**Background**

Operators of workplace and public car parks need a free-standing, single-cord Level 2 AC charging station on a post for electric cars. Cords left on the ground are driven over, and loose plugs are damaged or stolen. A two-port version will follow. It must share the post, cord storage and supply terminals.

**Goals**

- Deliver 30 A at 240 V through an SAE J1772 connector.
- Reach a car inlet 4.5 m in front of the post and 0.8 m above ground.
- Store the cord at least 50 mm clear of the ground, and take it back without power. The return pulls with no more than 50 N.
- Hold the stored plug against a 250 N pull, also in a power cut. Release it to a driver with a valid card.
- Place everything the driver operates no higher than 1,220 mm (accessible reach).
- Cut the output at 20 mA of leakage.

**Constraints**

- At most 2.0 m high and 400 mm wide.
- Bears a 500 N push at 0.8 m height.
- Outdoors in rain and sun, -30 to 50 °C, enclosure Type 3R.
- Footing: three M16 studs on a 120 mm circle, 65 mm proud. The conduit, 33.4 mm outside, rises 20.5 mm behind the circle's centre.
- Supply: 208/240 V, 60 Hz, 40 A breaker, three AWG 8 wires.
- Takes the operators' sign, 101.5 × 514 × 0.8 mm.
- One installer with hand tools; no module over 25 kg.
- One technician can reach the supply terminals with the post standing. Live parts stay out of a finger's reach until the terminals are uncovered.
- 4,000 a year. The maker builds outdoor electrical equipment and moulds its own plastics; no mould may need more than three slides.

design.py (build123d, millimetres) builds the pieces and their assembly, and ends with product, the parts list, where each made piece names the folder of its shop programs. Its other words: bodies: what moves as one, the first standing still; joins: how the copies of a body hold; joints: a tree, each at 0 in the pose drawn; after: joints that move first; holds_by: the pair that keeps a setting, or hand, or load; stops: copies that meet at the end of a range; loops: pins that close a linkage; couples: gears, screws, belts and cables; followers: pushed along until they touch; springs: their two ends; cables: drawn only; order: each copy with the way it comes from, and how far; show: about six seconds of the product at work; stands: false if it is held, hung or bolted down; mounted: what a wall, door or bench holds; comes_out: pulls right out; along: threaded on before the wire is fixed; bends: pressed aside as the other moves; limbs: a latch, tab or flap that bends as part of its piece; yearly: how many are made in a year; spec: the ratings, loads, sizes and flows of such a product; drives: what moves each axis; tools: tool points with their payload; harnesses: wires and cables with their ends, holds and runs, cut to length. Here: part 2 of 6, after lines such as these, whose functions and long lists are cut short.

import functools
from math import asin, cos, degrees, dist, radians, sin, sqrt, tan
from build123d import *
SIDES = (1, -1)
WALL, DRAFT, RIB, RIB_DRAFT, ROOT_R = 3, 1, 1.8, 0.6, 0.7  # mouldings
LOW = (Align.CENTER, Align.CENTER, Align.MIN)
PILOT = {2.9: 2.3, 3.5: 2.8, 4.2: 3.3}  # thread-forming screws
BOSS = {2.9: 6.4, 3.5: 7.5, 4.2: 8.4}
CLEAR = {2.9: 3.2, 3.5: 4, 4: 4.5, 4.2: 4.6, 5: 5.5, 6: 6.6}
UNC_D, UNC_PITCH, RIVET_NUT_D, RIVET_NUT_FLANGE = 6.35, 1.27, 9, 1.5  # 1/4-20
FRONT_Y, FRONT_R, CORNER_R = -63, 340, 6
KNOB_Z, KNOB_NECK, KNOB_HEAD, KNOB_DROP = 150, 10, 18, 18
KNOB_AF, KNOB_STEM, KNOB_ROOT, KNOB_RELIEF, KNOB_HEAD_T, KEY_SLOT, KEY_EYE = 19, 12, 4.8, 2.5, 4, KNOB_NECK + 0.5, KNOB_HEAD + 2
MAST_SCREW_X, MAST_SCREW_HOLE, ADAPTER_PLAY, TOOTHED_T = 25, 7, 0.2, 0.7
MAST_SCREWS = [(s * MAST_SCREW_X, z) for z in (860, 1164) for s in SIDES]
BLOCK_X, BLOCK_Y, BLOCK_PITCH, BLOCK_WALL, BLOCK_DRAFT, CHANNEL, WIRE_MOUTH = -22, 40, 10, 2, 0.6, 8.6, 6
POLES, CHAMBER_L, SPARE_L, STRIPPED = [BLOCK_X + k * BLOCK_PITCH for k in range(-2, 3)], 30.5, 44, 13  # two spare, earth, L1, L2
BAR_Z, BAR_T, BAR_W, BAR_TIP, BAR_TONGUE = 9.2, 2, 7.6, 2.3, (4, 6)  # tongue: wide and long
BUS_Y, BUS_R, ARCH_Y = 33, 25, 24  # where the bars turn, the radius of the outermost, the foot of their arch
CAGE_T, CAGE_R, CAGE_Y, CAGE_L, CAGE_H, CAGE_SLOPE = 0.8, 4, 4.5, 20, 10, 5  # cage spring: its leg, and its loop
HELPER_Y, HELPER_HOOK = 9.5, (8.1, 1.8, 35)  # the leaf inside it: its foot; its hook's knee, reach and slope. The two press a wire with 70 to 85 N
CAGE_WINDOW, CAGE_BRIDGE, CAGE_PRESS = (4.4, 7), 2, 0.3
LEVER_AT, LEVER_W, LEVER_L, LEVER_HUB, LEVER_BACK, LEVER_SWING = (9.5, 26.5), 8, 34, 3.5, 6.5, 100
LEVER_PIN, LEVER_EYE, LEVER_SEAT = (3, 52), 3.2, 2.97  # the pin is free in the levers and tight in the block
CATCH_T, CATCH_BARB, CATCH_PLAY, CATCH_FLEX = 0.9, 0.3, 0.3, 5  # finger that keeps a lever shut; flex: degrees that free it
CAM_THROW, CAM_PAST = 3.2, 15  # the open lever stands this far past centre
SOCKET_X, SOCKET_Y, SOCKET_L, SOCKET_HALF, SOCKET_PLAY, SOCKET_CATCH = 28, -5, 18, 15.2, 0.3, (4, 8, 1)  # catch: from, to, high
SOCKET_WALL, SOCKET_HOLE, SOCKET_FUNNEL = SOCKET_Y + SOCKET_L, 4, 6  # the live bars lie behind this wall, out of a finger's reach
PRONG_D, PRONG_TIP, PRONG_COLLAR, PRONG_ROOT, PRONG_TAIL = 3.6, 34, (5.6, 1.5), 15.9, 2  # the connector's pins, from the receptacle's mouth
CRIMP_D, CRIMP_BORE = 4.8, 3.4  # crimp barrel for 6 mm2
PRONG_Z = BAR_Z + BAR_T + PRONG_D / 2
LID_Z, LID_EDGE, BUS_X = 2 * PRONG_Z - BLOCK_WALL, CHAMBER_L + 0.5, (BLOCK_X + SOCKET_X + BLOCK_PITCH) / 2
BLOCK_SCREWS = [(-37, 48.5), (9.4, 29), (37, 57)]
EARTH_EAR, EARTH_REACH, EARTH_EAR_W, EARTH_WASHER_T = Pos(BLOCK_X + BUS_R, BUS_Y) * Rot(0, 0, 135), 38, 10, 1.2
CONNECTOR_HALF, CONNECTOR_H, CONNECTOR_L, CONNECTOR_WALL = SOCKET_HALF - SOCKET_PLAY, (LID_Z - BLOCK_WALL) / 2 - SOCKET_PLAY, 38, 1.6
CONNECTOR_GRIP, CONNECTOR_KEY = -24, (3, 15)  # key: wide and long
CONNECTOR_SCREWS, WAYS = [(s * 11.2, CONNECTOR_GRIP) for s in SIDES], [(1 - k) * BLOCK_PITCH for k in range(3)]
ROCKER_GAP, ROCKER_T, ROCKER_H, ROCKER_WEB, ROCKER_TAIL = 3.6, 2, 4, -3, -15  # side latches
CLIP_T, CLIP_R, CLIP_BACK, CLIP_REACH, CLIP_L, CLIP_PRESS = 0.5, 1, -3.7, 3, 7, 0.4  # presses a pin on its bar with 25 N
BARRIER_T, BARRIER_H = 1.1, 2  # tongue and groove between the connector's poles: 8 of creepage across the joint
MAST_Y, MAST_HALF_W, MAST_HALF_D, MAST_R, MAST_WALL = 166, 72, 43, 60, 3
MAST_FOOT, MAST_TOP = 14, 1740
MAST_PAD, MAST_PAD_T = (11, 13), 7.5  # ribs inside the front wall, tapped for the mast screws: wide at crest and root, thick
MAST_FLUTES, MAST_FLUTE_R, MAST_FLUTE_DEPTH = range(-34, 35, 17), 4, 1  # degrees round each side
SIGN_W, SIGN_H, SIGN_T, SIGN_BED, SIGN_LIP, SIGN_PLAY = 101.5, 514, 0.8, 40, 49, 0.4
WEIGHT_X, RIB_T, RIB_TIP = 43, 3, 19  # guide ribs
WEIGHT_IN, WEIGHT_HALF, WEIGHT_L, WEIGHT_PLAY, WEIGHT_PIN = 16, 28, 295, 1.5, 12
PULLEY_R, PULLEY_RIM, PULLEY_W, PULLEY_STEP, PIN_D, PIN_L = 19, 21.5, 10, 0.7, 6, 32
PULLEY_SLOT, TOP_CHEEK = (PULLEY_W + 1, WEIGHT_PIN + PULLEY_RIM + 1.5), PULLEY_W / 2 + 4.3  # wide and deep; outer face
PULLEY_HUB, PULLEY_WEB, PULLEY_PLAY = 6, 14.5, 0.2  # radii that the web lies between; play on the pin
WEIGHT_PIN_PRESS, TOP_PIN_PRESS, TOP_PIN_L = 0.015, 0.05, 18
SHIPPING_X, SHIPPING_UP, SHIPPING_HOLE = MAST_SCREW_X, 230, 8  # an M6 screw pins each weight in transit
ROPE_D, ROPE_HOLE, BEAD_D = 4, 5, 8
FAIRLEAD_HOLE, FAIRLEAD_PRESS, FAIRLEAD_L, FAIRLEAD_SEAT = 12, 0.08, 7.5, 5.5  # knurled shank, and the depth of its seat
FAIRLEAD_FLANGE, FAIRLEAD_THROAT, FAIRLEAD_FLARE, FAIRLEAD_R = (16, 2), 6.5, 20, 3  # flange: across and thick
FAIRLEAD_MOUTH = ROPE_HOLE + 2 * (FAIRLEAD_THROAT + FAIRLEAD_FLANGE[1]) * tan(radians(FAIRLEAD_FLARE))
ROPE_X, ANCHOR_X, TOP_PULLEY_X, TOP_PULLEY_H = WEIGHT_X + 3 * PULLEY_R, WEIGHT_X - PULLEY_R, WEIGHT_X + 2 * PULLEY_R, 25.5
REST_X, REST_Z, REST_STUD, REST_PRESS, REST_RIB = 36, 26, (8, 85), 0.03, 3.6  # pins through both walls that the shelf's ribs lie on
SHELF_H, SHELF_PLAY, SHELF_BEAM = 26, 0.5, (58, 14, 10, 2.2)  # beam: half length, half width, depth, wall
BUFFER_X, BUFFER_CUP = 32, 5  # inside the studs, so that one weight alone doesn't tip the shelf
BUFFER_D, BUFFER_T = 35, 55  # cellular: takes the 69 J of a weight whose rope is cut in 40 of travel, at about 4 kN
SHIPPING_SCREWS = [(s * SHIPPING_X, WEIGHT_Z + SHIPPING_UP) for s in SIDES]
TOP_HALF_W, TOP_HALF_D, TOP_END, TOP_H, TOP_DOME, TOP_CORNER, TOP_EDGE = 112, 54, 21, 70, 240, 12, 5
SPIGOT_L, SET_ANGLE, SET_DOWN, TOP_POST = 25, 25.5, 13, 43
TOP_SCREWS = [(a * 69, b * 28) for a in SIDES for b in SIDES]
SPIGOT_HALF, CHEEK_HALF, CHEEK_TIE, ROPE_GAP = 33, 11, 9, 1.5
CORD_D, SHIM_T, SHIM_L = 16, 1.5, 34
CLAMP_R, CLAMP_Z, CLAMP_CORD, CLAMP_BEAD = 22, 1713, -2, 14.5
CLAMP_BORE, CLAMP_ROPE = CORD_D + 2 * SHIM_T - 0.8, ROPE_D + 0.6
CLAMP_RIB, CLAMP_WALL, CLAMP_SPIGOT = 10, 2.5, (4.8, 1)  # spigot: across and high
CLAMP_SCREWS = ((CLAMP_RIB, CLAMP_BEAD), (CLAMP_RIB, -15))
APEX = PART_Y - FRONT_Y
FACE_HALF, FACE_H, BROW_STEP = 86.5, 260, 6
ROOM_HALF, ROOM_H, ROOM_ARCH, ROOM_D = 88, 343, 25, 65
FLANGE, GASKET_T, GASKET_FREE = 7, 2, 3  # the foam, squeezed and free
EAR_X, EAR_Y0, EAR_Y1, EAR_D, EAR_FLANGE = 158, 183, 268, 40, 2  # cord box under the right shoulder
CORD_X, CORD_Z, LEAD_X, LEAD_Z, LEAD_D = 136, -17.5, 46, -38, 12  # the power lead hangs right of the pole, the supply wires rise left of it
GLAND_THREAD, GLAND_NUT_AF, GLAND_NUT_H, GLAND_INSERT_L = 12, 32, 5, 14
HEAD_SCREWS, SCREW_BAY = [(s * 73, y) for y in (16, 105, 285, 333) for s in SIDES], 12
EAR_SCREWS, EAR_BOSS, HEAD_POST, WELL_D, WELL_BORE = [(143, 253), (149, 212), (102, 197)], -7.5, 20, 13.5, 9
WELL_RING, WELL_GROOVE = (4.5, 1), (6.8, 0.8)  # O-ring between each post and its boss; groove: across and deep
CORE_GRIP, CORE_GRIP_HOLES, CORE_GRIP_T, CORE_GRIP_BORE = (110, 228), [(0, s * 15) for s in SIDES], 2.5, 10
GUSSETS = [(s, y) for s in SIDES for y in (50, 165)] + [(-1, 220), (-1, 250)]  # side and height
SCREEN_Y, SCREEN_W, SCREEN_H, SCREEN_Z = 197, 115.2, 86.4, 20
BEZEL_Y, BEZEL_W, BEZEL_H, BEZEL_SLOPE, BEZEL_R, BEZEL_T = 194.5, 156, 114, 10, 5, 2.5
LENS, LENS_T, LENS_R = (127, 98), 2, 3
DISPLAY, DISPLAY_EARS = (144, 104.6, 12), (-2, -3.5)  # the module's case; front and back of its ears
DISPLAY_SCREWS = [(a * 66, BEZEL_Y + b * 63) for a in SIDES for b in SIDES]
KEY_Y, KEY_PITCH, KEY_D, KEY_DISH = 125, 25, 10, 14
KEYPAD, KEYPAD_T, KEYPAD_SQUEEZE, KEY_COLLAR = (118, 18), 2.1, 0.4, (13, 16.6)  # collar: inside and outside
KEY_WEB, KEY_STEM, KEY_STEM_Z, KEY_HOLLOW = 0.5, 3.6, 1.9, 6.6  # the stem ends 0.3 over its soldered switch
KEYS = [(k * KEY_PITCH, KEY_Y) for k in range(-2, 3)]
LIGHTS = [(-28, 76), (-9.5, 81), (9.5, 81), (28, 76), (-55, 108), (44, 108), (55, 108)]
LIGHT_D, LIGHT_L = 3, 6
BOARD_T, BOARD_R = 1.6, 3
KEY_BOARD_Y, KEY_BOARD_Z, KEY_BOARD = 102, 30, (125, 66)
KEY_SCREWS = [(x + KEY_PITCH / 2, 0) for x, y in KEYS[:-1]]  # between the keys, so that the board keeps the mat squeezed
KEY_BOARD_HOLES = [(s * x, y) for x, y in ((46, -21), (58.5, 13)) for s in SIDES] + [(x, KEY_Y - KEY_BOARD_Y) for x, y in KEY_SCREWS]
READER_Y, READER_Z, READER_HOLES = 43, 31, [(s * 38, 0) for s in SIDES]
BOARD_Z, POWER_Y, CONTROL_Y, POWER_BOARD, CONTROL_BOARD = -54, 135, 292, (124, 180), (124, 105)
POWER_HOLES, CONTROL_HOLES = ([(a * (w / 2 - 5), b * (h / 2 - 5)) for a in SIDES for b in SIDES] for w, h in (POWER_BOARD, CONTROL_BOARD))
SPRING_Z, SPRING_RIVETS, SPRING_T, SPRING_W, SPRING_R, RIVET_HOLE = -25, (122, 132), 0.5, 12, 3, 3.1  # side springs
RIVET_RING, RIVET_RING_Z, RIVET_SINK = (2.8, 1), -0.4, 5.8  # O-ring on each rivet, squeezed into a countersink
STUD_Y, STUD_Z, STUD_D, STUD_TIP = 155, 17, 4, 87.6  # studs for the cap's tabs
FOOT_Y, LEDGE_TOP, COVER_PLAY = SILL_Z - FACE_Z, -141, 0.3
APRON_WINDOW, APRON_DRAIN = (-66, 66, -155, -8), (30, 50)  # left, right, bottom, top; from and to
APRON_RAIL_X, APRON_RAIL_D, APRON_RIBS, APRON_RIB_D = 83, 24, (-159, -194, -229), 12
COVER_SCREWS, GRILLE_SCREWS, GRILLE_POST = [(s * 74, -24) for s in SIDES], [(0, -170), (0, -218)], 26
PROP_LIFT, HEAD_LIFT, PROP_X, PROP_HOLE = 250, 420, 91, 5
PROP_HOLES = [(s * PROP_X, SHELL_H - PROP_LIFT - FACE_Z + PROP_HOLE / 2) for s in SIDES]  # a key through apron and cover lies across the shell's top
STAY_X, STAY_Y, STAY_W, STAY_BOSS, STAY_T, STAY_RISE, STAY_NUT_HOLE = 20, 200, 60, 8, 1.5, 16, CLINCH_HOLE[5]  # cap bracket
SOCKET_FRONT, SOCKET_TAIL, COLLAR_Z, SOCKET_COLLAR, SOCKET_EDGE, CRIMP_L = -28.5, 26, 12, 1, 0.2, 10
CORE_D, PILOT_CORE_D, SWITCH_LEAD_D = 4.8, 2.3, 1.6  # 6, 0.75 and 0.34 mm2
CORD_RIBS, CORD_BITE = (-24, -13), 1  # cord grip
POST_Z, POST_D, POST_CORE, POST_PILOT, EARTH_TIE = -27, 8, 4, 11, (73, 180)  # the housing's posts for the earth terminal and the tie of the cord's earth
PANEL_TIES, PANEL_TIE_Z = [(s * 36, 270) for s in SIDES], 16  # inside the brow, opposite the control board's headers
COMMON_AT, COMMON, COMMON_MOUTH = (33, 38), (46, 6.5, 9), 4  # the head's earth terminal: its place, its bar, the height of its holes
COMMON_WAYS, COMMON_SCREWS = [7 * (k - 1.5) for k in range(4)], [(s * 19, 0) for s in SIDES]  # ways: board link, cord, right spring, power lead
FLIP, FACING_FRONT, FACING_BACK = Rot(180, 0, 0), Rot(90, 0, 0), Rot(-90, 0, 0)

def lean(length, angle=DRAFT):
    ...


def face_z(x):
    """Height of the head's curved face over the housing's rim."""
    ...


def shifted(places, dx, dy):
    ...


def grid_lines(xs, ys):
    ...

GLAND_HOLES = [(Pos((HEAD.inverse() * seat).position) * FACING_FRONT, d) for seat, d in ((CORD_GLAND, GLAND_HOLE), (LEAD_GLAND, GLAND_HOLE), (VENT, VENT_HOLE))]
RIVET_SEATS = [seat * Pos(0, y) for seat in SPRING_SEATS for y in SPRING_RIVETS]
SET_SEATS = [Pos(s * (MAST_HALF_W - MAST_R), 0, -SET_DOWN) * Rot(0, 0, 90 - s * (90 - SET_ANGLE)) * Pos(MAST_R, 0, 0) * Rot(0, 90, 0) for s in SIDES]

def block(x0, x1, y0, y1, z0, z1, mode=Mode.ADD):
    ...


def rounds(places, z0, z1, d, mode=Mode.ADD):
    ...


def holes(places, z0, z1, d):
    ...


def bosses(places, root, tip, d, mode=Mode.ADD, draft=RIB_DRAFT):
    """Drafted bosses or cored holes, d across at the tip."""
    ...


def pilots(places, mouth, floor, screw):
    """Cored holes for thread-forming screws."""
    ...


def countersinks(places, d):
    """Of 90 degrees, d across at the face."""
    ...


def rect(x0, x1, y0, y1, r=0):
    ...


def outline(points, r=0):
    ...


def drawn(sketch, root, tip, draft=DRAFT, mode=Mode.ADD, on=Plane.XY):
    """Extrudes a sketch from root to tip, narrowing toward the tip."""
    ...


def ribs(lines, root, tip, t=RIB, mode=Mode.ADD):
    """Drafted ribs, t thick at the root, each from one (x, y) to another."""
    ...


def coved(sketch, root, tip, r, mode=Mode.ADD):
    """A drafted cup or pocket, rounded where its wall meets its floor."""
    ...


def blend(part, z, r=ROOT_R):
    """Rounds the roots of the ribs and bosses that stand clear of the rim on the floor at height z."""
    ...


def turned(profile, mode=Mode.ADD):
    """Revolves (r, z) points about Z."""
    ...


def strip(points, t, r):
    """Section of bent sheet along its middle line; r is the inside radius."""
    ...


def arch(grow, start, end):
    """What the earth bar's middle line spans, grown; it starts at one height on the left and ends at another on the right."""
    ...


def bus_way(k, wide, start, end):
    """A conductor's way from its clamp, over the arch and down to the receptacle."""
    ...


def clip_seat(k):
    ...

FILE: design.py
def cage_path():
    """(y, z) over the bar: foot, loop, back, and the leg with the window."""
    t, loop = CAGE_T, CAGE_Y + CAGE_L
    return [(CAGE_Y + 4, t / 2), (loop, t / 2), (loop, CAGE_H), (CAGE_Y, CAGE_H + lean(CAGE_L, CAGE_SLOPE)), (CAGE_Y, CAGE_PRESS - BAR_T - CAGE_BRIDGE)]


def make_cage_spring():
    """Pressed on its back, it opens its window under the bar's tongue; let go, it pulls the wire up against the bar."""
    (wide, high), sill = CAGE_WINDOW, CAGE_PRESS - BAR_T
    with BuildPart() as spring:
        drawn(strip(cage_path(), CAGE_T, CAGE_R), -BAR_W / 2, BAR_W / 2, 0, on=Plane.YZ)
        drawn(rect(-wide / 2, wide / 2, sill, sill + high, CAGE_T / 2), -CAGE_Y - CAGE_T, CAGE_T - CAGE_Y, 0, Mode.SUBTRACT, Plane.XZ)
    return spring.part


def helper_path():
    t, loop, (knee, reach, slope) = CAGE_T, CAGE_Y + CAGE_L, HELPER_HOOK
    back = lambda y: CAGE_H - t / cos(radians(CAGE_SLOPE)) + lean(loop - y, CAGE_SLOPE)
    return [(HELPER_Y, 1.5 * t), (loop - t, 1.5 * t), (loop - t, back(loop - t)), (knee, back(knee)), (knee - reach, back(knee) - lean(reach, slope))]


def make_helper_spring():
    """Second leaf, nested in the cage spring's loop; its hook keeps it there."""
    with BuildPart() as spring:
        drawn(strip(helper_path(), CAGE_T, CAGE_R - CAGE_T), -BAR_W / 2, BAR_W / 2, 0, on=Plane.YZ)
    return spring.part


def make_clamp_lever():
    """X along the shut lever from its pivot, Y toward the front. Its foot rests on the lid, and its finger clicks under the lid's edge;
    its cam comes down on the cage spring."""
    hub, back, cam = LEVER_HUB, LEVER_BACK, Rot(0, 0, 270 + CAM_PAST - LEVER_SWING)
    edge, under = LID_EDGE - LEVER_AT[0], LID_Z - LEVER_AT[1]
    face, barb = edge - CATCH_PLAY, edge + CATCH_BARB
    finger = outline([(face - CATCH_T, hub + 1), (face - CATCH_T, under - 1.8), (face, under - 1.8), (barb, under - 0.8), (barb, under - CATCH_BARB),
                      (face, under + CATCH_PLAY), (face, hub + 1)])
    foot = [(edge + 2, hub), (edge + 2.5, under + BLOCK_WALL), (edge + 4.5, under + BLOCK_WALL), (edge + 5, hub)]
    arm = outline([(-3, hub - 1), (1.5, -2), (10, hub), *foot, (LEVER_L, hub + 1), (LEVER_L, back), (4, back)], 0.6)
    with BuildSketch() as lobe:
        with Locations(cam):
            SlotCenterPoint((CAM_THROW / 2, 0), (CAM_THROW, 0), 2 * hub)
    with BuildPart() as lever:
        for side in (lobe.sketch, arm, finger):
            drawn(side, 0, -LEVER_W / 2, RIB_DRAFT)
        bosses([cam * Pos(CAM_THROW + 1.2, 0), Pos(4.4, 3.2)], -LEVER_W / 2, -1, 1.8, Mode.SUBTRACT, DRAFT)  # cores cam and root out
        mirror(about=Plane.XY)
        holes([(0, 0)], -LEVER_W / 2, LEVER_W / 2, LEVER_EYE)
    return lever.part


def block_outline():
    wall, half = CHANNEL / 2 + BLOCK_WALL, SOCKET_HALF + BLOCK_WALL
    with BuildSketch() as sketch:
        add(rect(POLES[0] - wall, POLES[-1] + wall, 0, SPARE_L + BLOCK_WALL, 1.5))
        add(arch(wall, ARCH_Y, ARCH_Y))
        add(rect(SOCKET_X - half, SOCKET_X + half, SOCKET_Y, ARCH_Y + BLOCK_WALL, 0.6))
        for place, angle in zip(BLOCK_SCREWS[::2], (90, 45)):  # lugs
            with Locations(Pos(*place) * Rot(0, 0, angle) * Pos(-CLEAR[4], 0)):
                SlotOverall(4 * CLEAR[4], 2 * CLEAR[4])
    return sketch.sketch


def receptacle_room():
    with BuildPart() as room:
        half = SOCKET_HALF + lean(LID_Z, BLOCK_DRAFT)
        drawn(rect(SOCKET_X - half, SOCKET_X + half, SOCKET_Y - 2, SOCKET_WALL + lean(LID_Z, BLOCK_DRAFT)), LID_Z, BLOCK_WALL, BLOCK_DRAFT)
    return room.part


def block_pocket():
    """Cores the middle of the arch out from below."""
    with BuildPart() as pocket:
        drawn(rect(BUS_X - 3.7, BUS_X + 4.2, ARCH_Y + BLOCK_WALL, BUS_Y - 1, 1), 0, LID_Z - BLOCK_WALL, BLOCK_DRAFT)
    return pocket.part


def bar_seats():
    """Where block and lid hold the bars between them; X lies across the bar."""
    return [*[Pos(x, BUS_Y - 0.5) for x in POLES], *[Pos(SOCKET_X + x, SOCKET_Y + PRONG_TIP + 2) for x in WAYS],
            *[Pos(BUS_X, BUS_Y + BUS_R - k * BLOCK_PITCH) * Rot(0, 0, 90) for k in range(3)]]


def wire_mouths():
    return [Pos(x, 0, BAR_Z - BAR_T) * FACING_BACK for x in POLES]


def prong_mouths():
    return [Pos(SOCKET_X + x, SOCKET_WALL, PRONG_Z) * FACING_FRONT for x in WAYS]


def block_moulding():
    """Five chambers for the clamps, channels for the bars, and the receptacle. The open levers lie against the edge of the lower wall."""
    (pivot_y, pivot_z), swing, (near, far, high) = LEVER_AT, radians(LEVER_SWING), SOCKET_CATCH
    top, side = pivot_z + (LEVER_BACK - (pivot_y - BLOCK_WALL) * sin(swing)) / cos(swing), SOCKET_HALF + BLOCK_WALL
    with BuildPart() as channels:
        for channel in (*[rect(x - CHANNEL / 2, x + CHANNEL / 2, BLOCK_WALL, SPARE_L) for x in POLES[:2]],
                        *[bus_way(k, CHANNEL, BLOCK_WALL, SOCKET_WALL + BLOCK_WALL) for k in range(3)]):
            drawn(channel, BLOCK_WALL, top, BLOCK_DRAFT)
        mirror(about=Plane.XY.offset((BLOCK_WALL + top) / 2), mode=Mode.REPLACE)
    with BuildPart() as body:
        drawn(block_outline(), 0, top, BLOCK_DRAFT)
        for s in SIDES:
            drawn(outline([(SOCKET_X + s * (side + x), SOCKET_Y + y) for x, y in ((-1, near - 3), (high, far - 1), (high, far), (-1, far))]), 0, LID_Z, BLOCK_DRAFT)
        for low in (rect(-60, 60, CHAMBER_L, 80), rect(BUS_X - 3, 60, SOCKET_Y - 2, 80)):
            drawn(low, top, LID_Z, mode=Mode.SUBTRACT)
        add(channels.part, mode=Mode.SUBTRACT)
        add([receptacle_room(), block_pocket()], mode=Mode.SUBTRACT)
        for k in range(3):  # keeps each clip's foot against its bar
            drawn(Pos(*clip_seat(k)) * rect(-CHANNEL / 2 - 0.3, CHANNEL / 2 + 0.3, -1, 1), BLOCK_WALL, BAR_Z - CLIP_T, BLOCK_DRAFT)
        for seat in (*bar_seats(), *[Pos(x, BAR_TIP + STRIPPED + 1) for x in POLES]):  # the last five stop the wires
            drawn(seat * rect(-CHANNEL / 2 - 0.3, CHANNEL / 2 + 0.3, -0.7, 0.7), BLOCK_WALL, BAR_Z, BLOCK_DRAFT)
        drawn(EARTH_EAR * rect(BUS_R, EARTH_REACH, -EARTH_EAR_W / 2 - 0.5, EARTH_EAR_W / 2 + 0.5), LID_Z, BAR_Z, mode=Mode.SUBTRACT)
        holes(wire_mouths(), 0, BLOCK_WALL + 1, WIRE_MOUTH)
        holes(prong_mouths(), 0, -BLOCK_WALL - 1, SOCKET_HOLE)
        countersinks(prong_mouths(), SOCKET_FUNNEL)
        bosses(BLOCK_SCREWS, LID_Z, 0, CLEAR[4], Mode.SUBTRACT)
    return body.part


def make_terminal_block():
    length = LEVER_PIN[1]
    with BuildPart() as body:
        add(block_moulding())
        holes([Pos(BLOCK_X, *LEVER_AT) * Rot(0, 90, 0)], -length / 2 - 2, length / 2 + 2, LEVER_SEAT)
    return body.part


def make_terminal_lid():
    """Covers the bars and holds them down; its slot takes the connector's key."""
    wide, long = CONNECTOR_KEY
    with BuildPart() as lid:
        with BuildSketch(Plane.XY.offset(LID_Z)):
            add(block_outline())
            add(rect(-60, BUS_X - 2.5, -5, LID_EDGE), mode=Mode.SUBTRACT)
            add(rect(SOCKET_X - wide / 2 - SOCKET_PLAY, SOCKET_X + wide / 2 + SOCKET_PLAY, SOCKET_Y - 2, SOCKET_Y + long + 1, 1), mode=Mode.SUBTRACT)
        extrude(amount=BLOCK_WALL)
        for seat in bar_seats():
            drawn(seat * rect(-BAR_W / 2, BAR_W / 2, -0.7, 0.7), LID_Z, BAR_Z + BAR_T, RIB_DRAFT)
        holes(BLOCK_SCREWS, LID_Z, LID_Z + BLOCK_WALL, CLEAR[4])
    return lid.part


def clip_path():
    """(y, z) from the underside of its foot."""
    low, high = CLIP_T / 2, 1.5 * CLIP_T + BAR_T + PRONG_D - CLIP_PRESS
    return [(-CLIP_REACH, low), (-CLIP_BACK, low), (-CLIP_BACK, high), (-CLIP_REACH, high)]


def make_contact_clip():
    """Reaches round a bar's end, and makes a socket of it: the connector's pin slides in between, copper on copper."""
    with BuildPart() as clip:
        drawn(strip(clip_path(), CLIP_T, CLIP_R), -CLIP_L / 2, CLIP_L / 2, 0, on=Plane.YZ)
    return clip.part


def prong_profile():
    """(r, z) from the tip to the end of the crimp barrel; z = 0 is the receptacle's mouth."""
    r, (collar, long) = PRONG_D / 2, PRONG_COLLAR
    return [(r / 2, PRONG_TIP), (r, PRONG_TIP - 2.5), (r, PRONG_ROOT), (collar / 2, PRONG_ROOT), (collar / 2, PRONG_ROOT - long), (CRIMP_D / 2, PRONG_ROOT - long),
            (CRIMP_D / 2, PRONG_TAIL)]


def make_connector_pin():
    """Crimped on a core of the power lead."""
    with BuildPart() as pin:
        turned([(0, PRONG_TIP), *prong_profile(), (0, PRONG_TAIL)])
        holes([(0, 0)], PRONG_TAIL, PRONG_TAIL + CRIMP_L, CRIMP_BORE)
    return pin.part


def connector_outline(inset):
    side = [(CONNECTOR_HALF, SOCKET_L - SOCKET_PLAY), (CONNECTOR_HALF, CONNECTOR_GRIP - 4), (LEAD_D / 2 + 5, -CONNECTOR_L)]
    with BuildSketch() as sketch:
        add(outline(side + [(-x, y) for x, y in side[::-1]], 2.2))
        if inset:
            offset(amount=-inset)
    return sketch.sketch


def connector_mouths():
    """Seats for the pins and their barrels, holes for the cores, and the grip of the lead's jacket."""
    with BuildPart() as mouths:
        rounds([Pos(x, 0) * FACING_BACK for x in WAYS], PRONG_ROOT, 50, PRONG_D + 0.1)
        rounds([Pos(x, 0) * FACING_BACK for x in WAYS], PRONG_TAIL + CRIMP_L, PRONG_ROOT, CRIMP_D + 0.1)
        rounds([Pos(x, 0) * FACING_FRONT for x in WAYS], -1, 4, CORE_D + 0.1)
        rounds([FACING_FRONT], -CONNECTOR_GRIP - 2, 70, LEAD_D - CORD_BITE)
    return mouths.part


def connector_half():
    """Three pockets for the pins, a room for the cores, and half of each rocking side latch."""
    wall, roof, pocket = CONNECTOR_WALL, CONNECTOR_H - BLOCK_WALL, PRONG_COLLAR[0] / 2 + 0.3
    inner, outer, hook, barb = CONNECTOR_HALF + ROCKER_GAP, CONNECTOR_HALF + ROCKER_GAP + ROCKER_T, SOCKET_CATCH[1], SOCKET_HALF + BLOCK_WALL + 0.1
    rocker = [(inner, ROCKER_TAIL), (outer, ROCKER_TAIL), (outer, hook + 3.5), (inner, hook + 3.5), (barb, hook + 0.6), (barb, hook), (inner, hook)]
    with BuildSketch() as room:
        add(connector_outline(wall))
        add(rect(-20, 20, -wall, 30), mode=Mode.SUBTRACT)
    with BuildPart() as half:
        coved(connector_outline(0), 0, CONNECTOR_H, 1.5)
        drawn(room.sketch, 0, roof, mode=Mode.SUBTRACT)
        for x in WAYS:
            drawn(rect(x - pocket, x + pocket, -0.1, PRONG_ROOT + 0.1), 0, roof, RIB_DRAFT, Mode.SUBTRACT)
            ribs([[(x + s * pocket, PRONG_ROOT - PRONG_COLLAR[1] - 0.7) for s in SIDES]], roof, 0, 1.4)  # bears the pin's collar
        for s in SIDES:
            drawn(outline([(s * x, y) for x, y in rocker]), 0, ROCKER_H, RIB_DRAFT)
            ribs([((s * (CONNECTOR_HALF - 1), ROCKER_WEB), (s * (inner + 1), ROCKER_WEB))], 0, ROCKER_H, wall)
        ribs([CONNECTOR_SCREWS], roof, 0, wall)
        bosses(CONNECTOR_SCREWS, roof, 0, 5.8)
        add(connector_mouths(), mode=Mode.SUBTRACT)
    return half.part


def barriers(grow, z0, z1, mode=Mode.ADD):
    for x in (s * BLOCK_PITCH / 2 for s in SIDES):
        drawn(rect(x - BARRIER_T / 2 - grow, x + BARRIER_T / 2 + grow, -CONNECTOR_WALL - 2 * grow, SOCKET_L - SOCKET_PLAY + 2 * grow), z0, z1, mode=mode)


def make_connector_body():
    with BuildPart() as body:
        add(connector_half())
        barriers(0, 0, -BARRIER_H)
        pilots(CONNECTOR_SCREWS, 0, CONNECTOR_H - 1.5, 2.9)
    return body.part


def make_connector_cover():
    """Its key lets the connector in only with earth on the right."""
    wide, long = CONNECTOR_KEY
    with BuildPart() as cover:
        add(connector_half())
        barriers(0.15, 0, BARRIER_H + 0.3, Mode.SUBTRACT)
        drawn(rect(-wide / 2, wide / 2, 0, long, 1), CONNECTOR_H, CONNECTOR_H + 1.5)
        bosses(CONNECTOR_SCREWS, 0, CONNECTOR_H, CLEAR[2.9] - 0.1, Mode.SUBTRACT)
    return cover.part


# Mast

def barrel(inset, front, back):
    """The mast's two side arcs, cut off flat in front and behind."""
    r, centre = MAST_R - inset, MAST_HALF_W - MAST_R
    a, b = (centre + sqrt(r * r - y * y) for y in (front, back))
    with BuildSketch() as sketch:
        with BuildLine():
            Line((-a, front), (a, front))
            RadiusArc((a, front), (b, back), -r)
            Line((b, back), (-b, back))
            RadiusArc((-b, back), (-a, front), -r)
        make_face()
    return sketch.sketch


def mast_section():
    flutes = MAST_R + MAST_FLUTE_R - MAST_FLUTE_DEPTH
    with BuildSketch() as section:
        add(barrel(0, -MAST_HALF_D, MAST_HALF_D))
        fillet(section.vertices(), 3)
        add(barrel(MAST_WALL, MAST_WALL - SIGN_BED, MAST_HALF_D - MAST_WALL), mode=Mode.SUBTRACT)
        add(rect(-SIGN_LIP, SIGN_LIP, -MAST_HALF_D, -SIGN_BED), mode=Mode.SUBTRACT)
        add(rect(-SIGN_W / 2 - SIGN_PLAY, SIGN_W / 2 + SIGN_PLAY, -SIGN_BED - SIGN_T - SIGN_PLAY, -SIGN_BED), mode=Mode.SUBTRACT)
        for s in SIDES:
            pad = [(MAST_PAD[0] / 2, MAST_PAD_T), (MAST_PAD[1] / 2, MAST_WALL - 1)]
            add(outline(shifted(pad + [(-x, y) for x, y in pad[::-1]], s * MAST_SCREW_X, -SIGN_BED), 0.8))
            for y0, y1 in ((1 - SIGN_BED, -RIB_TIP), (RIB_TIP, MAST_HALF_D - 1)):
                add(rect(s * WEIGHT_X - RIB_T / 2, s * WEIGHT_X + RIB_T / 2, y0, y1, 1))
            with Locations(*[(s * (MAST_HALF_W - MAST_R + flutes * cos(radians(a))), flutes * sin(radians(a))) for a in MAST_FLUTES]):
                Circle(MAST_FLUTE_R, mode=Mode.SUBTRACT)
    return section.sketch


def make_mast():
    front = lambda places: [Pos(x, -SIGN_BED, z - MAST_FOOT) * FACING_BACK for x, z in places]
    with BuildPart() as mast:
        drawn(mast_section(), 0, MAST_TOP - MAST_FOOT, 0)
        holes(front(MAST_SCREWS), 0, MAST_PAD_T, UNC_D)
        holes(front(SHIPPING_SCREWS), 0, MAST_PAD_T, 6)
        holes(front([(0, KNOB_Z - KNOB_DROP)]), 0, MAST_WALL, KEY_EYE)
        with BuildSketch(Plane.XZ.offset(SIGN_BED)):
            with Locations((0, KNOB_Z - KNOB_DROP / 2 - MAST_FOOT)):
                SlotOverall(KNOB_DROP + KNOB_NECK, KEY_SLOT, rotation=90)
        extrude(amount=-MAST_WALL, mode=Mode.SUBTRACT)
        holes(front([(s * REST_X, REST_Z) for s in SIDES]), 0, 2 * MAST_HALF_D, REST_STUD[0] - REST_PRESS)
        holes([Pos(0, 0, MAST_TOP - MAST_FOOT) * seat for seat in SET_SEATS], 1, -MAST_WALL - 1, 5)
    return mast.part


def make_sign():
    with BuildPart() as sign:
        Box(SIGN_W, SIGN_H, SIGN_T, align=LOW)
    return sign.part


def rib_grooves(sides, z0, z1):
    half, floor = RIB_T / 2 + WEIGHT_PLAY, RIB_TIP - WEIGHT_PLAY
    for x in (s * WEIGHT_X for s in sides):
        for s in SIDES:
            drawn(outline([(x - half, s * floor), (x + half, s * floor), (x + half + 1, s * 30), (x - half - 1, s * 30)], 2), z0, z1, 0, Mode.SUBTRACT)


def weight_casting():
    """Parted at y = 0, with draft to both sides."""
    fall = lean(30)
    with BuildPart() as casting:
        with BuildSketch() as section:
            add(barrel(MAST_WALL + WEIGHT_PLAY, -WEIGHT_HALF, WEIGHT_HALF))
            add(outline([(WEIGHT_IN, 0), (WEIGHT_IN + 1, -30), (80, -30), (80, 30), (WEIGHT_IN + 1, 30)]), mode=Mode.INTERSECT)
            fillet([v for v in section.vertices() if abs(v.Y) > 1], 3)
        drawn(section.sketch, 0, WEIGHT_L, 0)
        drawn(outline([(-30, fall), (0, 0), (30, fall), (30, WEIGHT_L - fall), (0, WEIGHT_L), (-30, WEIGHT_L - fall)]), 0, 80, 0, Mode.INTERSECT, Plane.YZ)
        rib_grooves([1], 0, WEIGHT_L)
    return casting.part


def make_counterweight():
    wide, deep = PULLEY_SLOT
    with BuildPart() as weight:
        add(weight_casting())
        block(0, 80, -wide / 2, wide / 2, WEIGHT_L - deep, WEIGHT_L, Mode.SUBTRACT)
        holes([Pos(WEIGHT_X, 0, WEIGHT_L - WEIGHT_PIN) * FACING_FRONT], -WEIGHT_HALF, WEIGHT_HALF, PIN_D - WEIGHT_PIN_PRESS)
        holes([Pos(SHIPPING_X, 0, SHIPPING_UP) * FACING_FRONT], -WEIGHT_HALF, WEIGHT_HALF, SHIPPING_HOLE)
    return weight.part


def make_pulley():
    w = PULLEY_W / 2
    half = [((PIN_D + PULLEY_PLAY) / 2, w), (PULLEY_HUB, w), (PULLEY_HUB + 0.3, WALL / 2), (PULLEY_WEB - 0.3, WALL / 2),
            (PULLEY_WEB, w - PULLEY_STEP), (PULLEY_RIM, w - PULLEY_STEP)]
    with BuildPart() as pulley:
        with BuildSketch(Plane.XZ) as section:
            add(outline(half + [(r, -z) for r, z in half[::-1]]))
            fillet(section.vertices().filter_by_position(Axis.Y, -2, 2), 0.8)
            with Locations((PULLEY_R - ROPE_D / 2 + 6, 0)):
                SlotOverall(12, ROPE_D + 0.6, mode=Mode.SUBTRACT)
        revolve(axis=Axis.Z)
    return pulley.part


def make_weight_shelf():
    """A plate on a hollow beam; its two cross ribs reach the mast's walls, so that a falling weight loads the studs in shear."""
    (x, y, deep, t), under = SHELF_BEAM, SHELF_H - WALL
    front, back, cups = MAST_WALL + SHELF_PLAY - SIGN_BED, MAST_HALF_D - MAST_WALL - SHELF_PLAY, [(s * BUFFER_X, 0) for s in SIDES]
    with BuildPart() as shelf:
        drawn(barrel(MAST_WALL + SHELF_PLAY, -WEIGHT_HALF, WEIGHT_HALF), SHELF_H, under, 0)
        rib_grooves(SIDES, 0, SHELF_H)
        for s in SIDES:
            drawn(rect(s * REST_X - REST_RIB, s * REST_X + REST_RIB, front, back, 1), SHELF_H, under, 0)
        drawn(rect(-x, x, -y, y, 6), under, under - deep)
        drawn(rect(t - x, x - t, t - y, y - t, 6 - t), under - deep, under, mode=Mode.SUBTRACT)
        ribs([((s * REST_X, front + 1), (s * REST_X, back - 1)) for s in SIDES], under, 0, REST_RIB)
        blend(shelf, under)
        bosses(cups, SHELF_H, SHELF_H + BUFFER_CUP, BUFFER_D + 4)
        bosses(cups, SHELF_H + BUFFER_CUP, SHELF_H, BUFFER_D + 0.4, Mode.SUBTRACT)
        holes([(0, 0)], 0, SHELF_H, ROPE_HOLE)
    return shelf.part


def top_outline(inset):
    w, d, end = TOP_HALF_W, TOP_HALF_D, TOP_END
    with BuildSketch() as sketch:
        with BuildLine():
            ThreePointArc((-w, -end), (0, -d), (w, -end))
            Line((w, -end), (w, end))
            ThreePointArc((w, end), (0, d), (-w, end))
            Line((-w, end), (-w, -end))
        make_face()
        fillet(sketch.vertices(), TOP_CORNER)
        if inset:
            offset(amount=-inset)
    return sketch.sketch


def domed(sketch, height, radius, edge):
    """A drafted prism under a spherical roof."""
    with BuildPart() as dome:
        drawn(sketch, 0, height + 1)
        with Locations((0, 0, height - radius)):
            Sphere(radius, rotation=(0, 90, 0), mode=Mode.INTERSECT)
        fillet(dome.faces().filter_by(GeomType.SPHERE).edges(), edge)
    return dome.part


def roof_ribs(lines, height, radius, deep):
    """Ribs that follow the underside of a spherical roof."""
    with BuildPart() as grid:
        ribs(lines, height, height - 35, RIB + 0.3)
        with Locations((0, 0, height - radius)):
            Sphere(radius - WALL / 2, rotation=(0, 90, 0), mode=Mode.INTERSECT)
            Sphere(radius - WALL - deep, rotation=(0, 90, 0), mode=Mode.SUBTRACT)
    return grid.part


def make_mast_cap():
    with BuildPart() as keepers:  # ribs that keep a slack rope on its pulley, and the pulley's pin in its cheeks
        ribs([((s * TOP_PULLEY_X, -TOP_CHEEK), (s * TOP_PULLEY_X, TOP_CHEEK)) for s in SIDES], TOP_H, TOP_PULLEY_H + PULLEY_RIM + ROPE_GAP, RIB + 0.3)
        ribs([((s * TOP_PULLEY_X, k * (TOP_CHEEK - 0.1)), (s * TOP_PULLEY_X, k * 2 * TOP_CHEEK)) for s in SIDES for k in SIDES],
             TOP_H, TOP_PULLEY_H - PIN_D / 2, RIB + 0.7)
        with Locations((0, 0, TOP_H - TOP_DOME)):
            Sphere(TOP_DOME - WALL / 2, rotation=(0, 90, 0), mode=Mode.INTERSECT)
    with BuildPart() as cap:
        add(domed(top_outline(0), TOP_H, TOP_DOME, TOP_EDGE))
        add(domed(top_outline(WALL), TOP_H - WALL, TOP_DOME - WALL, TOP_EDGE - WALL), mode=Mode.SUBTRACT)
        x, y = TOP_SCREWS[0]
        roof = TOP_H - TOP_DOME + sqrt((TOP_DOME - WALL / 2) ** 2 - x * x - y * y)
        add(roof_ribs(grid_lines((-x, -x / 3, x / 3, x), (-y, y)), TOP_H, TOP_DOME, 6))
        add(keepers.part)
        bosses(TOP_SCREWS, roof, TOP_POST, 7)
        pilots(TOP_SCREWS, TOP_POST, roof - 2, 3.5)
    return cap.part

def cap_base_moulding():
    """Floor of the mast cap: spigot, pulley cheeks, rope anchors and the fairleads' seats."""
    outlets, tie = [(s * ROPE_X, 0) for s in SIDES], TOP_PULLEY_X - CHEEK_TIE
    with BuildPart() as base:
        drawn(barrel(MAST_WALL + 0.2, -SPIGOT_HALF, SPIGOT_HALF), 0, -SPIGOT_L, RIB_DRAFT)
        drawn(barrel(MAST_WALL + WALL + 0.4, WALL - SPIGOT_HALF, SPIGOT_HALF - WALL), -SPIGOT_L, 0, RIB_DRAFT, Mode.SUBTRACT)
        drawn(rect(-WEIGHT_X - RIB_T, WEIGHT_X + RIB_T, -SIGN_BED, SIGN_BED), -SPIGOT_L, 0, mode=Mode.SUBTRACT)
        drawn(top_outline(WALL + 0.3), 0, WALL, 0)
        for s in SIDES:
            x = s * TOP_PULLEY_X
            for side in SIDES:
                drawn(rect(x - CHEEK_HALF, x + CHEEK_HALF, side * (PULLEY_W / 2 + 0.3), side * TOP_CHEEK, 1), WALL, TOP_PULLEY_H + 1.5 * PIN_D, RIB_DRAFT)
                ribs([((s * tie, side * (TOP_CHEEK - 1)), (s * tie, side * TOP_SCREWS[0][1]))], WALL, TOP_PULLEY_H, 2.2)  # ties the cheek to its post
            ribs([((-tie, s * (TOP_CHEEK - 2)), (tie, s * (TOP_CHEEK - 2)))], WALL, WALL + 10, 2.2)  # carries the ropes' anchors
            ribs([((s * across, -SIGN_BED), (s * across, SIGN_BED)) for across in (WEIGHT_X, ANCHOR_X / 2)], WALL, WALL + 7)
        bosses(TOP_SCREWS, WALL, TOP_POST, 11.5)
        blend(base, WALL)
        bosses(outlets, WALL, FAIRLEAD_SEAT, FAIRLEAD_HOLE + 4.6)
        holes(outlets, 0, FAIRLEAD_SEAT, FAIRLEAD_HOLE)
        holes([(s * (WEIGHT_X + PULLEY_R), 0) for s in SIDES], 0, WALL, ROPE_D + 2)
        holes([(k * ANCHOR_X, 0) for k in (-1, 0, 1)], 0, WALL, ROPE_HOLE)
        bosses(TOP_SCREWS, 0, TOP_POST - WALL, 7.6, Mode.SUBTRACT)
        holes(TOP_SCREWS, 0, TOP_POST, CLEAR[3.5])
    return base.part


def make_mast_cap_base():
    with BuildPart() as base:
        add(cap_base_moulding())
        holes([Pos(s * TOP_PULLEY_X, 0, TOP_PULLEY_H) * FACING_FRONT for s in SIDES], -TOP_CHEEK, TOP_CHEEK, PIN_D - TOP_PIN_PRESS)
        holes(SET_SEATS, 0, -9, 5)  # tapped; the nylon grips the set screws' threads
    return base.part


def fairlead_outside():
    """(r, z) from the shank's lead-in to the flange's face; z = 0 is the underside of the mast cap."""
    shank, (flange, thick) = (FAIRLEAD_HOLE + FAIRLEAD_PRESS) / 2, FAIRLEAD_FLANGE
    return [(shank - 0.5, FAIRLEAD_L), (shank, FAIRLEAD_L - 1), (shank, 0), (flange / 2, 0), (flange / 2, -thick)]


def make_rope_fairlead():
    """Smooth trumpet that the rope bends over on its way to the car; the bead of a parked rope lies in its flare."""
    mouth, throat, face = FAIRLEAD_MOUTH / 2, ROPE_HOLE / 2, -FAIRLEAD_FLANGE[1]
    with BuildPart() as fairlead:
        with BuildSketch(Plane.XZ) as section:
            add(outline([*fairlead_outside(), (mouth, face), (throat, FAIRLEAD_THROAT), (throat, FAIRLEAD_L)]))
            fillet(section.vertices().sort_by_distance((mouth, face))[0], FAIRLEAD_R)
        revolve(axis=Axis.Z)
    return fairlead.part


def make_clamp_half():
    """Half a ball; two alike trap the rope's bead and squeeze the shim. X lies along the cord, Y up."""
    far, (across, high) = [(-x, y) for x, y in CLAMP_SCREWS], CLAMP_SPIGOT
    cord = [Pos(0, CLAMP_CORD) * Rot(0, 90, 0)]
    with BuildPart() as room:
        Sphere(CLAMP_R - CLAMP_WALL)
        for x in (-CLAMP_RIB, 0, CLAMP_RIB):  # ribs that bite on the shim
            drawn(rect(x - 1, x + 1, -CLAMP_R, CLAMP_R), CLAMP_R, -1, RIB_DRAFT, Mode.SUBTRACT)
        drawn(rect(-CLAMP_RIB, CLAMP_RIB, CLAMP_BEAD - 1, CLAMP_BEAD + 1), CLAMP_R, -1, RIB_DRAFT, Mode.SUBTRACT)  # cradles the bead
        bosses(CLAMP_SCREWS, CLAMP_R, -1, 8.6, Mode.SUBTRACT)
        bosses(far, CLAMP_R, -1, 6, Mode.SUBTRACT)
    with BuildPart() as half:
        Sphere(CLAMP_R, arc_size1=0, align=LOW)
        add(room.part, mode=Mode.SUBTRACT)
        holes(cord, -CLAMP_R, CLAMP_R, CLAMP_BORE)
        with Locations((0, CLAMP_BEAD)):
            Sphere(BEAD_D / 2 + 0.05, rotation=(0, 0, 45), mode=Mode.SUBTRACT)
        holes([FACING_BACK], CLAMP_BEAD, CLAMP_R + 1, CLAMP_ROPE)
        bosses(CLAMP_SCREWS, WALL, 0, CLEAR[2.9], Mode.SUBTRACT)
        bosses(CLAMP_SCREWS, CLAMP_R, WALL, 5.8, Mode.SUBTRACT, DRAFT)
        bosses(far, 0, -high, across)  # spigots that line the halves up
        bosses(CLAMP_SCREWS, 0, high + 0.1, across + 0.2, Mode.SUBTRACT)
        bosses(far, -high, 7.5, PILOT[2.9] - 0.2, Mode.SUBTRACT, DRAFT)
    return half.part


def tube(outer, inner, length):
    with BuildPart() as piece:
        Cylinder(outer / 2, length, align=LOW)
        holes([(0, 0)], 0, length, inner)
    return piece.part


def make_clamp_shim():
    return tube(CORD_D + 2 * SHIM_T, CORD_D, SHIM_L)


# Head

def head_outline(grow, ear=None, half=ROOM_HALF):
    """The sealed room with its arched top; with ear, the cord box too, grown by that much."""
    x = half + grow
    with BuildSketch() as sketch:
        with BuildLine():
            Polyline((-x, ROOM_H + grow * 0.6), (-x, -grow), (x, -grow), (x, ROOM_H + grow * 0.6))
            ThreePointArc((x, ROOM_H + grow * 0.6), (0, ROOM_H + ROOM_ARCH + grow), (-x, ROOM_H + grow * 0.6))
        make_face()
        fillet(sketch.vertices().group_by(Axis.Y)[-1], 10 + grow)
        fillet(sketch.vertices().group_by(Axis.Y)[0], max(2 + grow, 1.5))
        if ear is not None:
            add(ear_outline(ear))
    return sketch.sketch


def ear_outline(grow):
    return rect(70, EAR_X + grow, EAR_Y0 - grow, EAR_Y1 + grow, 5 + grow)


def bowed(profile):
    """What lies behind the curved face; profile is (depth under the face, Y) from the bottom up."""
    with BuildPart() as solid:
        points = [(0, profile[0][1]), *[(FRONT_R - depth, y) for depth, y in profile], (0, profile[-1][1])]
        revolve(Pos(0, 0, APEX - FRONT_R) * outline(points), Axis((0, 0, APEX - FRONT_R), (0, -1, 0)), 180)
    return solid.part


def behind(depth):
    return bowed([(depth, -300), (depth, 400)])


def screw_bays(grow):
    """The wall steps in round each screw, so that the heads lie outside the sealed room; at top and bottom, round the whole corner."""
    half, first, last = SCREW_BAY / 2 + grow, HEAD_SCREWS[0][1], HEAD_SCREWS[-1][1]
    return [rect(x - half * x / abs(x), 1.5 * x, y - half - 50 * (y == first), y + half + 50 * (y == last), half - 1) for x, y in HEAD_SCREWS]


def housing_body(inset):
    """The sealed room and the cord box, from the rim down."""
    with BuildPart() as body:
        coved(head_outline(-inset), 0, inset - ROOM_D, 4 - inset)
        coved(ear_outline(-inset), 0, inset - EAR_D, 4 - inset)
        for bay in screw_bays(inset):
            drawn(bay, -ROOM_D, 0, mode=Mode.SUBTRACT)
    return body.part


def screw_wells():
    """Hollow posts that the housing's screws go down: place, height of the mouth, height of the top."""
    return [*[(p, -EAR_D, EAR_BOSS) for p in EAR_SCREWS], *[(p, -WALL, GRILLE_POST) for p in GRILLE_SCREWS],
            *[((x, y), -WALL, HEAD_POST - BROW_STEP * (y > FACE_H)) for x, y in HEAD_SCREWS]]


def housing_moulding():
    floor, edge, wall = WALL - ROOM_D, ROOM_HALF + FLANGE, ROOM_HALF - WALL
    boards = shifted(POWER_HOLES, 0, POWER_Y) + shifted(CONTROL_HOLES, 0, CONTROL_Y)
    stays, grips, posts = [(s * STAY_X, STAY_Y) for s in SIDES], shifted(CORE_GRIP_HOLES, *CORE_GRIP), [EARTH_TIE, *shifted(COMMON_SCREWS, *COMMON_AT)]
    with BuildSketch() as kerb:  # keeps the gasket in place and out of the weather; open below
        add(head_outline(FLANGE))
        add(head_outline(WALL + 1.5, EAR_FLANGE + 1.5), mode=Mode.SUBTRACT)
        add(rect(-edge, edge, -FLANGE, 5), mode=Mode.SUBTRACT)
    with BuildPart() as housing:
        add(housing_body(0))
        drawn(head_outline(FLANGE, EAR_FLANGE), 0, -WALL, 0)
        drawn(kerb.sketch, 0, GASKET_T - 0.3, 0)
        drawn(rect(-edge, edge, FOOT_Y + 2, 20, 8), 0, -WALL, 0)  # apron: behind the grille it stops rain and probes
        drawn(rect(*APRON_WINDOW, 5), 0, -WALL, 0, Mode.SUBTRACT)  # for the holster, and the grille's air
        for s in SIDES:
            drawn(rect(*[s * x for x in APRON_DRAIN], FOOT_Y - 5, FOOT_Y + 5, 2), 0, -WALL, 0, Mode.SUBTRACT)  # drain
            drawn(rect(s * APRON_RAIL_X - WALL / 2, s * APRON_RAIL_X + WALL / 2, FOOT_Y + 6, HEAD_SCREWS[0][1] + SCREW_BAY / 2 + 1), -WALL,
                  -APRON_RAIL_D, RIB_DRAFT)
        ribs([((-APRON_RAIL_X, y), (APRON_RAIL_X, y)) for y in APRON_RIBS], -WALL, -APRON_RIB_D)
        add(housing_body(WALL), mode=Mode.SUBTRACT)
        ribs(grid_lines(sorted({0, *(x for x, y in boards)}), sorted({POWER_Y, *(y for x, y in boards)})), floor, floor + 4)
        ribs([((s * (wall - 7), y), (s * (wall + 1), y)) for s, y in GUSSETS], floor, -WALL, 2.4)
        ribs([grips], WALL - EAR_D, CORD_Z, 2.4)  # the cord's cores are gripped in its notch
        holes([Pos(*CORE_GRIP, CORD_Z) * Rot(0, 90, 0)], -WALL, WALL, CORE_GRIP_BORE)
        x = CORD_X - GLAND_NUT_AF / 2 - 1.4  # this rib keeps the cord gland's nut from turning; the gland is tightened from outside
        ribs([((x, EAR_Y0 + WALL - 1), (x, EAR_Y0 + WALL + GLAND_NUT_H + 1))], WALL - EAR_D, -WALL, 2.8)
        for place, mouth, top in screw_wells():
            bosses([place], mouth + WALL, top, WELL_D)
            bosses([place], mouth, top - WALL, WELL_BORE, Mode.SUBTRACT)
            holes([place], top, top - WALL, CLEAR[4.2])
            if place not in GRILLE_SCREWS:
                holes([place], top, top - WELL_GROOVE[1], WELL_GROOVE[0])
        holes(COVER_SCREWS, 0, -WALL, CLEAR[4.2])
        bosses(boards, floor, BOARD_Z, BOSS[2.9])
        pilots(boards, BOARD_Z, floor - 0.6, 2.9)
        bosses(grips, WALL - EAR_D, CORD_Z, BOSS[2.9])
        pilots(grips, CORD_Z, CORD_Z - 9, 2.9)
        bosses(grips, -EAR_D, CORD_Z - 11, 3, Mode.SUBTRACT)  # cored from behind
        bosses(posts, floor, POST_Z, POST_D)
        pilots(posts, POST_Z, POST_Z - POST_PILOT, 2.9)
        bosses(posts, -ROOM_D, POST_Z - POST_PILOT - 2, POST_CORE, Mode.SUBTRACT)
        bosses(stays, -ROOM_D, -ROOM_D - STAY_BOSS, BOSS[3.5])
        pilots(stays, -ROOM_D - STAY_BOSS, 0.8 - ROOM_D, 3.5)
        for seat, d in GLAND_HOLES:
            holes([seat], 1, -WALL - 1, d)
        holes(PROP_HOLES, 0, -WALL, PROP_HOLE)
    return housing.part


def make_head_housing():
    with BuildPart() as housing:
        add(housing_moulding())
        holes(RIVET_SEATS, 1, -WALL - 1, RIVET_HOLE)
        countersinks(RIVET_SEATS, RIVET_SINK)
    return housing.part


def make_core_grip():
    """Saddle that clamps the cord's cores, so that a torn-off cord doesn't pull on the boards."""
    y, crown, along = CORE_GRIP_HOLES[0][1], CORE_GRIP_BORE / 2 + CORE_GRIP_T, [Rot(0, 90, 0)]
    plan = rect(-5.5, 5.5, -y - 4.5, y + 4.5, 2)
    with BuildPart() as grip:
        drawn(plan, 0, CORE_GRIP_T, 0)
        rounds(along, -y, y, 2 * crown)
        drawn(plan, 0, crown + 1, mode=Mode.INTERSECT)
        ribs([((s * 4, -y - 2), (s * 4, y + 2)) for s in SIDES], CORE_GRIP_T, 6, 1.5)
        holes(along, -y, y, CORE_GRIP_BORE)
        holes(CORE_GRIP_HOLES, 0, CORE_GRIP_T, CLEAR[2.9])
    return grip.part


def gasket_outline():
    with BuildSketch() as sketch:
        add(head_outline(WALL, EAR_FLANGE))
        add(head_outline(-WALL, -WALL), mode=Mode.SUBTRACT)
    return sketch.sketch


def make_housing_gasket():
    with BuildPart() as gasket:
        drawn(gasket_outline(), 0, GASKET_FREE, 0)
    return gasket.part


def panel_body(inset):
    """The face, with a bevel at its foot, and the brow that steps back under the cap."""
    with BuildPart() as body:
        drawn(head_outline(-inset, half=FACE_HALF), GASKET_T, APEX + 1)
        add(bowed([(inset + 4, -3), (inset, 9), (inset, FACE_H - inset), (inset + BROW_STEP, FACE_H - inset + 0.5), (inset + BROW_STEP, 400)]), mode=Mode.INTERSECT)
    return body.part


def bezel_outline(grow):
    return rect(-BEZEL_W / 2 - grow, BEZEL_W / 2 + grow, BEZEL_Y - BEZEL_H / 2 - grow, BEZEL_Y + BEZEL_H / 2 + grow, BEZEL_R + grow)


def make_front_panel():
    seat = SCREEN_Z + LENS_T
    bezel = seat + BEZEL_T
    with BuildPart() as well:  # the display's recess
        drawn(bezel_outline(BEZEL_T), APEX + 0.5, seat, BEZEL_SLOPE)
        add(behind(1), mode=Mode.INTERSECT)
    with BuildPart() as arches:  # ribs across the bowed face and the brow
        for y, tip in ((HEAD_SCREWS[0][1], HEAD_POST + 6), (KEY_BOARD_Y - KEY_BOARD[1] / 2 - 2, KEY_BOARD_Z + 2), (HEAD_SCREWS[4][1], HEAD_POST)):
            ribs([((-FACE_HALF, y), (FACE_HALF, y))], APEX, tip)
        add(panel_body(WALL / 2), mode=Mode.INTERSECT)
    with BuildPart() as collars:  # seal on the keypad's mat, round each key
        bosses(KEYS, APEX, KEY_BOARD_Z + KEYPAD_T - KEYPAD_SQUEEZE, KEY_COLLAR[1])
        bosses(KEYS, KEY_BOARD_Z, APEX, KEY_COLLAR[0] - 0.2, Mode.SUBTRACT)
        add(behind(WALL / 2), mode=Mode.INTERSECT)
    with BuildPart() as panel:
        add(panel_body(0))
        drawn(head_outline(FLANGE, EAR_FLANGE), GASKET_T, GASKET_T + WALL, 0)
        add(panel_body(WALL), mode=Mode.SUBTRACT)
        add([well.part, arches.part, collars.part])
        for places, tip, screw in ((HEAD_SCREWS, HEAD_POST, 4.2), (DISPLAY_SCREWS, SCREEN_Z + DISPLAY_EARS[0], 2.9), (PANEL_TIES, PANEL_TIE_Z + BROW_STEP, 2.9),
                                   (shifted(KEY_BOARD_HOLES, 0, KEY_BOARD_Y), KEY_BOARD_Z, 2.9), (shifted(READER_HOLES, 0, READER_Y), READER_Z, 2.9)):
            for x, y in places:
                root, place = face_z(x) - WALL / 2, Pos(x, y, -BROW_STEP * (y > FACE_H))
                bosses([place], root, tip, 2 * screw)
                pilots([place], tip, root - 1, screw)
        ribs([EAR_SCREWS[:2], EAR_SCREWS[1:], (EAR_SCREWS[0], (FACE_HALF, EAR_SCREWS[0][1]))], GASKET_T, EAR_BOSS + 2)
        bosses(EAR_SCREWS, GASKET_T, EAR_BOSS, BOSS[4.2])
        holes(EAR_SCREWS, EAR_BOSS, GASKET_T + 1.1, PILOT[4.2])
        drawn(bezel_outline(0), APEX + 0.5, bezel, BEZEL_SLOPE, Mode.SUBTRACT)
        block(-SCREEN_W / 2, SCREEN_W / 2, SCREEN_Y - SCREEN_H / 2, SCREEN_Y + SCREEN_H / 2, seat, bezel, Mode.SUBTRACT)
        holes(KEYS, KEY_BOARD_Z, APEX, KEY_D + 0.4)
        dishes = [Pos(x, y, face_z(x)) * Rot(0, degrees(asin(x / FRONT_R)), 0) for x, y in KEYS]  # a shallow cone round each key
        bosses(dishes, 0.5, -lean((KEY_DISH - KEY_D + 1) / 2, 25), KEY_D - 1, Mode.SUBTRACT, 65)
        holes(LIGHTS, KEY_BOARD_Z, APEX, LIGHT_D + 0.1)
        rounds([Pos(0, STUD_Y, STUD_Z) * Rot(0, s * 90, 0) for s in SIDES], FACE_HALF - 1, STUD_TIP, STUD_D)
    return panel.part


def make_display_lens():
    with BuildPart() as lens:
        with BuildSketch():
            RectangleRounded(*LENS, LENS_R)
        extrude(amount=LENS_T)
    return lens.part


def make_keypad():
    """Five keys of insulating silicone, each on a thin web in one sealing mat; its stem presses a switch on the key board."""
    places, web = shifted(KEYS, 0, -KEY_Y), KEYPAD_T - KEY_WEB
    with BuildPart() as keypad:
        with BuildSketch():
            SlotOverall(*KEYPAD)
        extrude(amount=KEYPAD_T)
        bosses(places, KEYPAD_T, APEX - KEY_BOARD_Z + 1, KEY_D - 0.2)
        with Locations((0, 0, -KEY_BOARD_Z)):
            add(behind(-0.6), mode=Mode.INTERSECT)
        holes(places, 0, web, KEY_COLLAR[0])
        holes(KEY_SCREWS, 0, KEYPAD_T, BOSS[2.9])
        for x, y in places:
            roof = face_z(x) - KEY_BOARD_Z - 2.5
            bosses([(x, y)], web, roof, KEY_HOLLOW, Mode.SUBTRACT)
            bosses([(x, y)], roof, KEY_STEM_Z, KEY_STEM)
    return keypad.part


def board(size, places):
    with BuildPart() as bare:
        with BuildSketch():
            RectangleRounded(*size, BOARD_R)
        extrude(amount=BOARD_T)
        holes(places, 0, BOARD_T, CLEAR[2.9])
    return bare.part
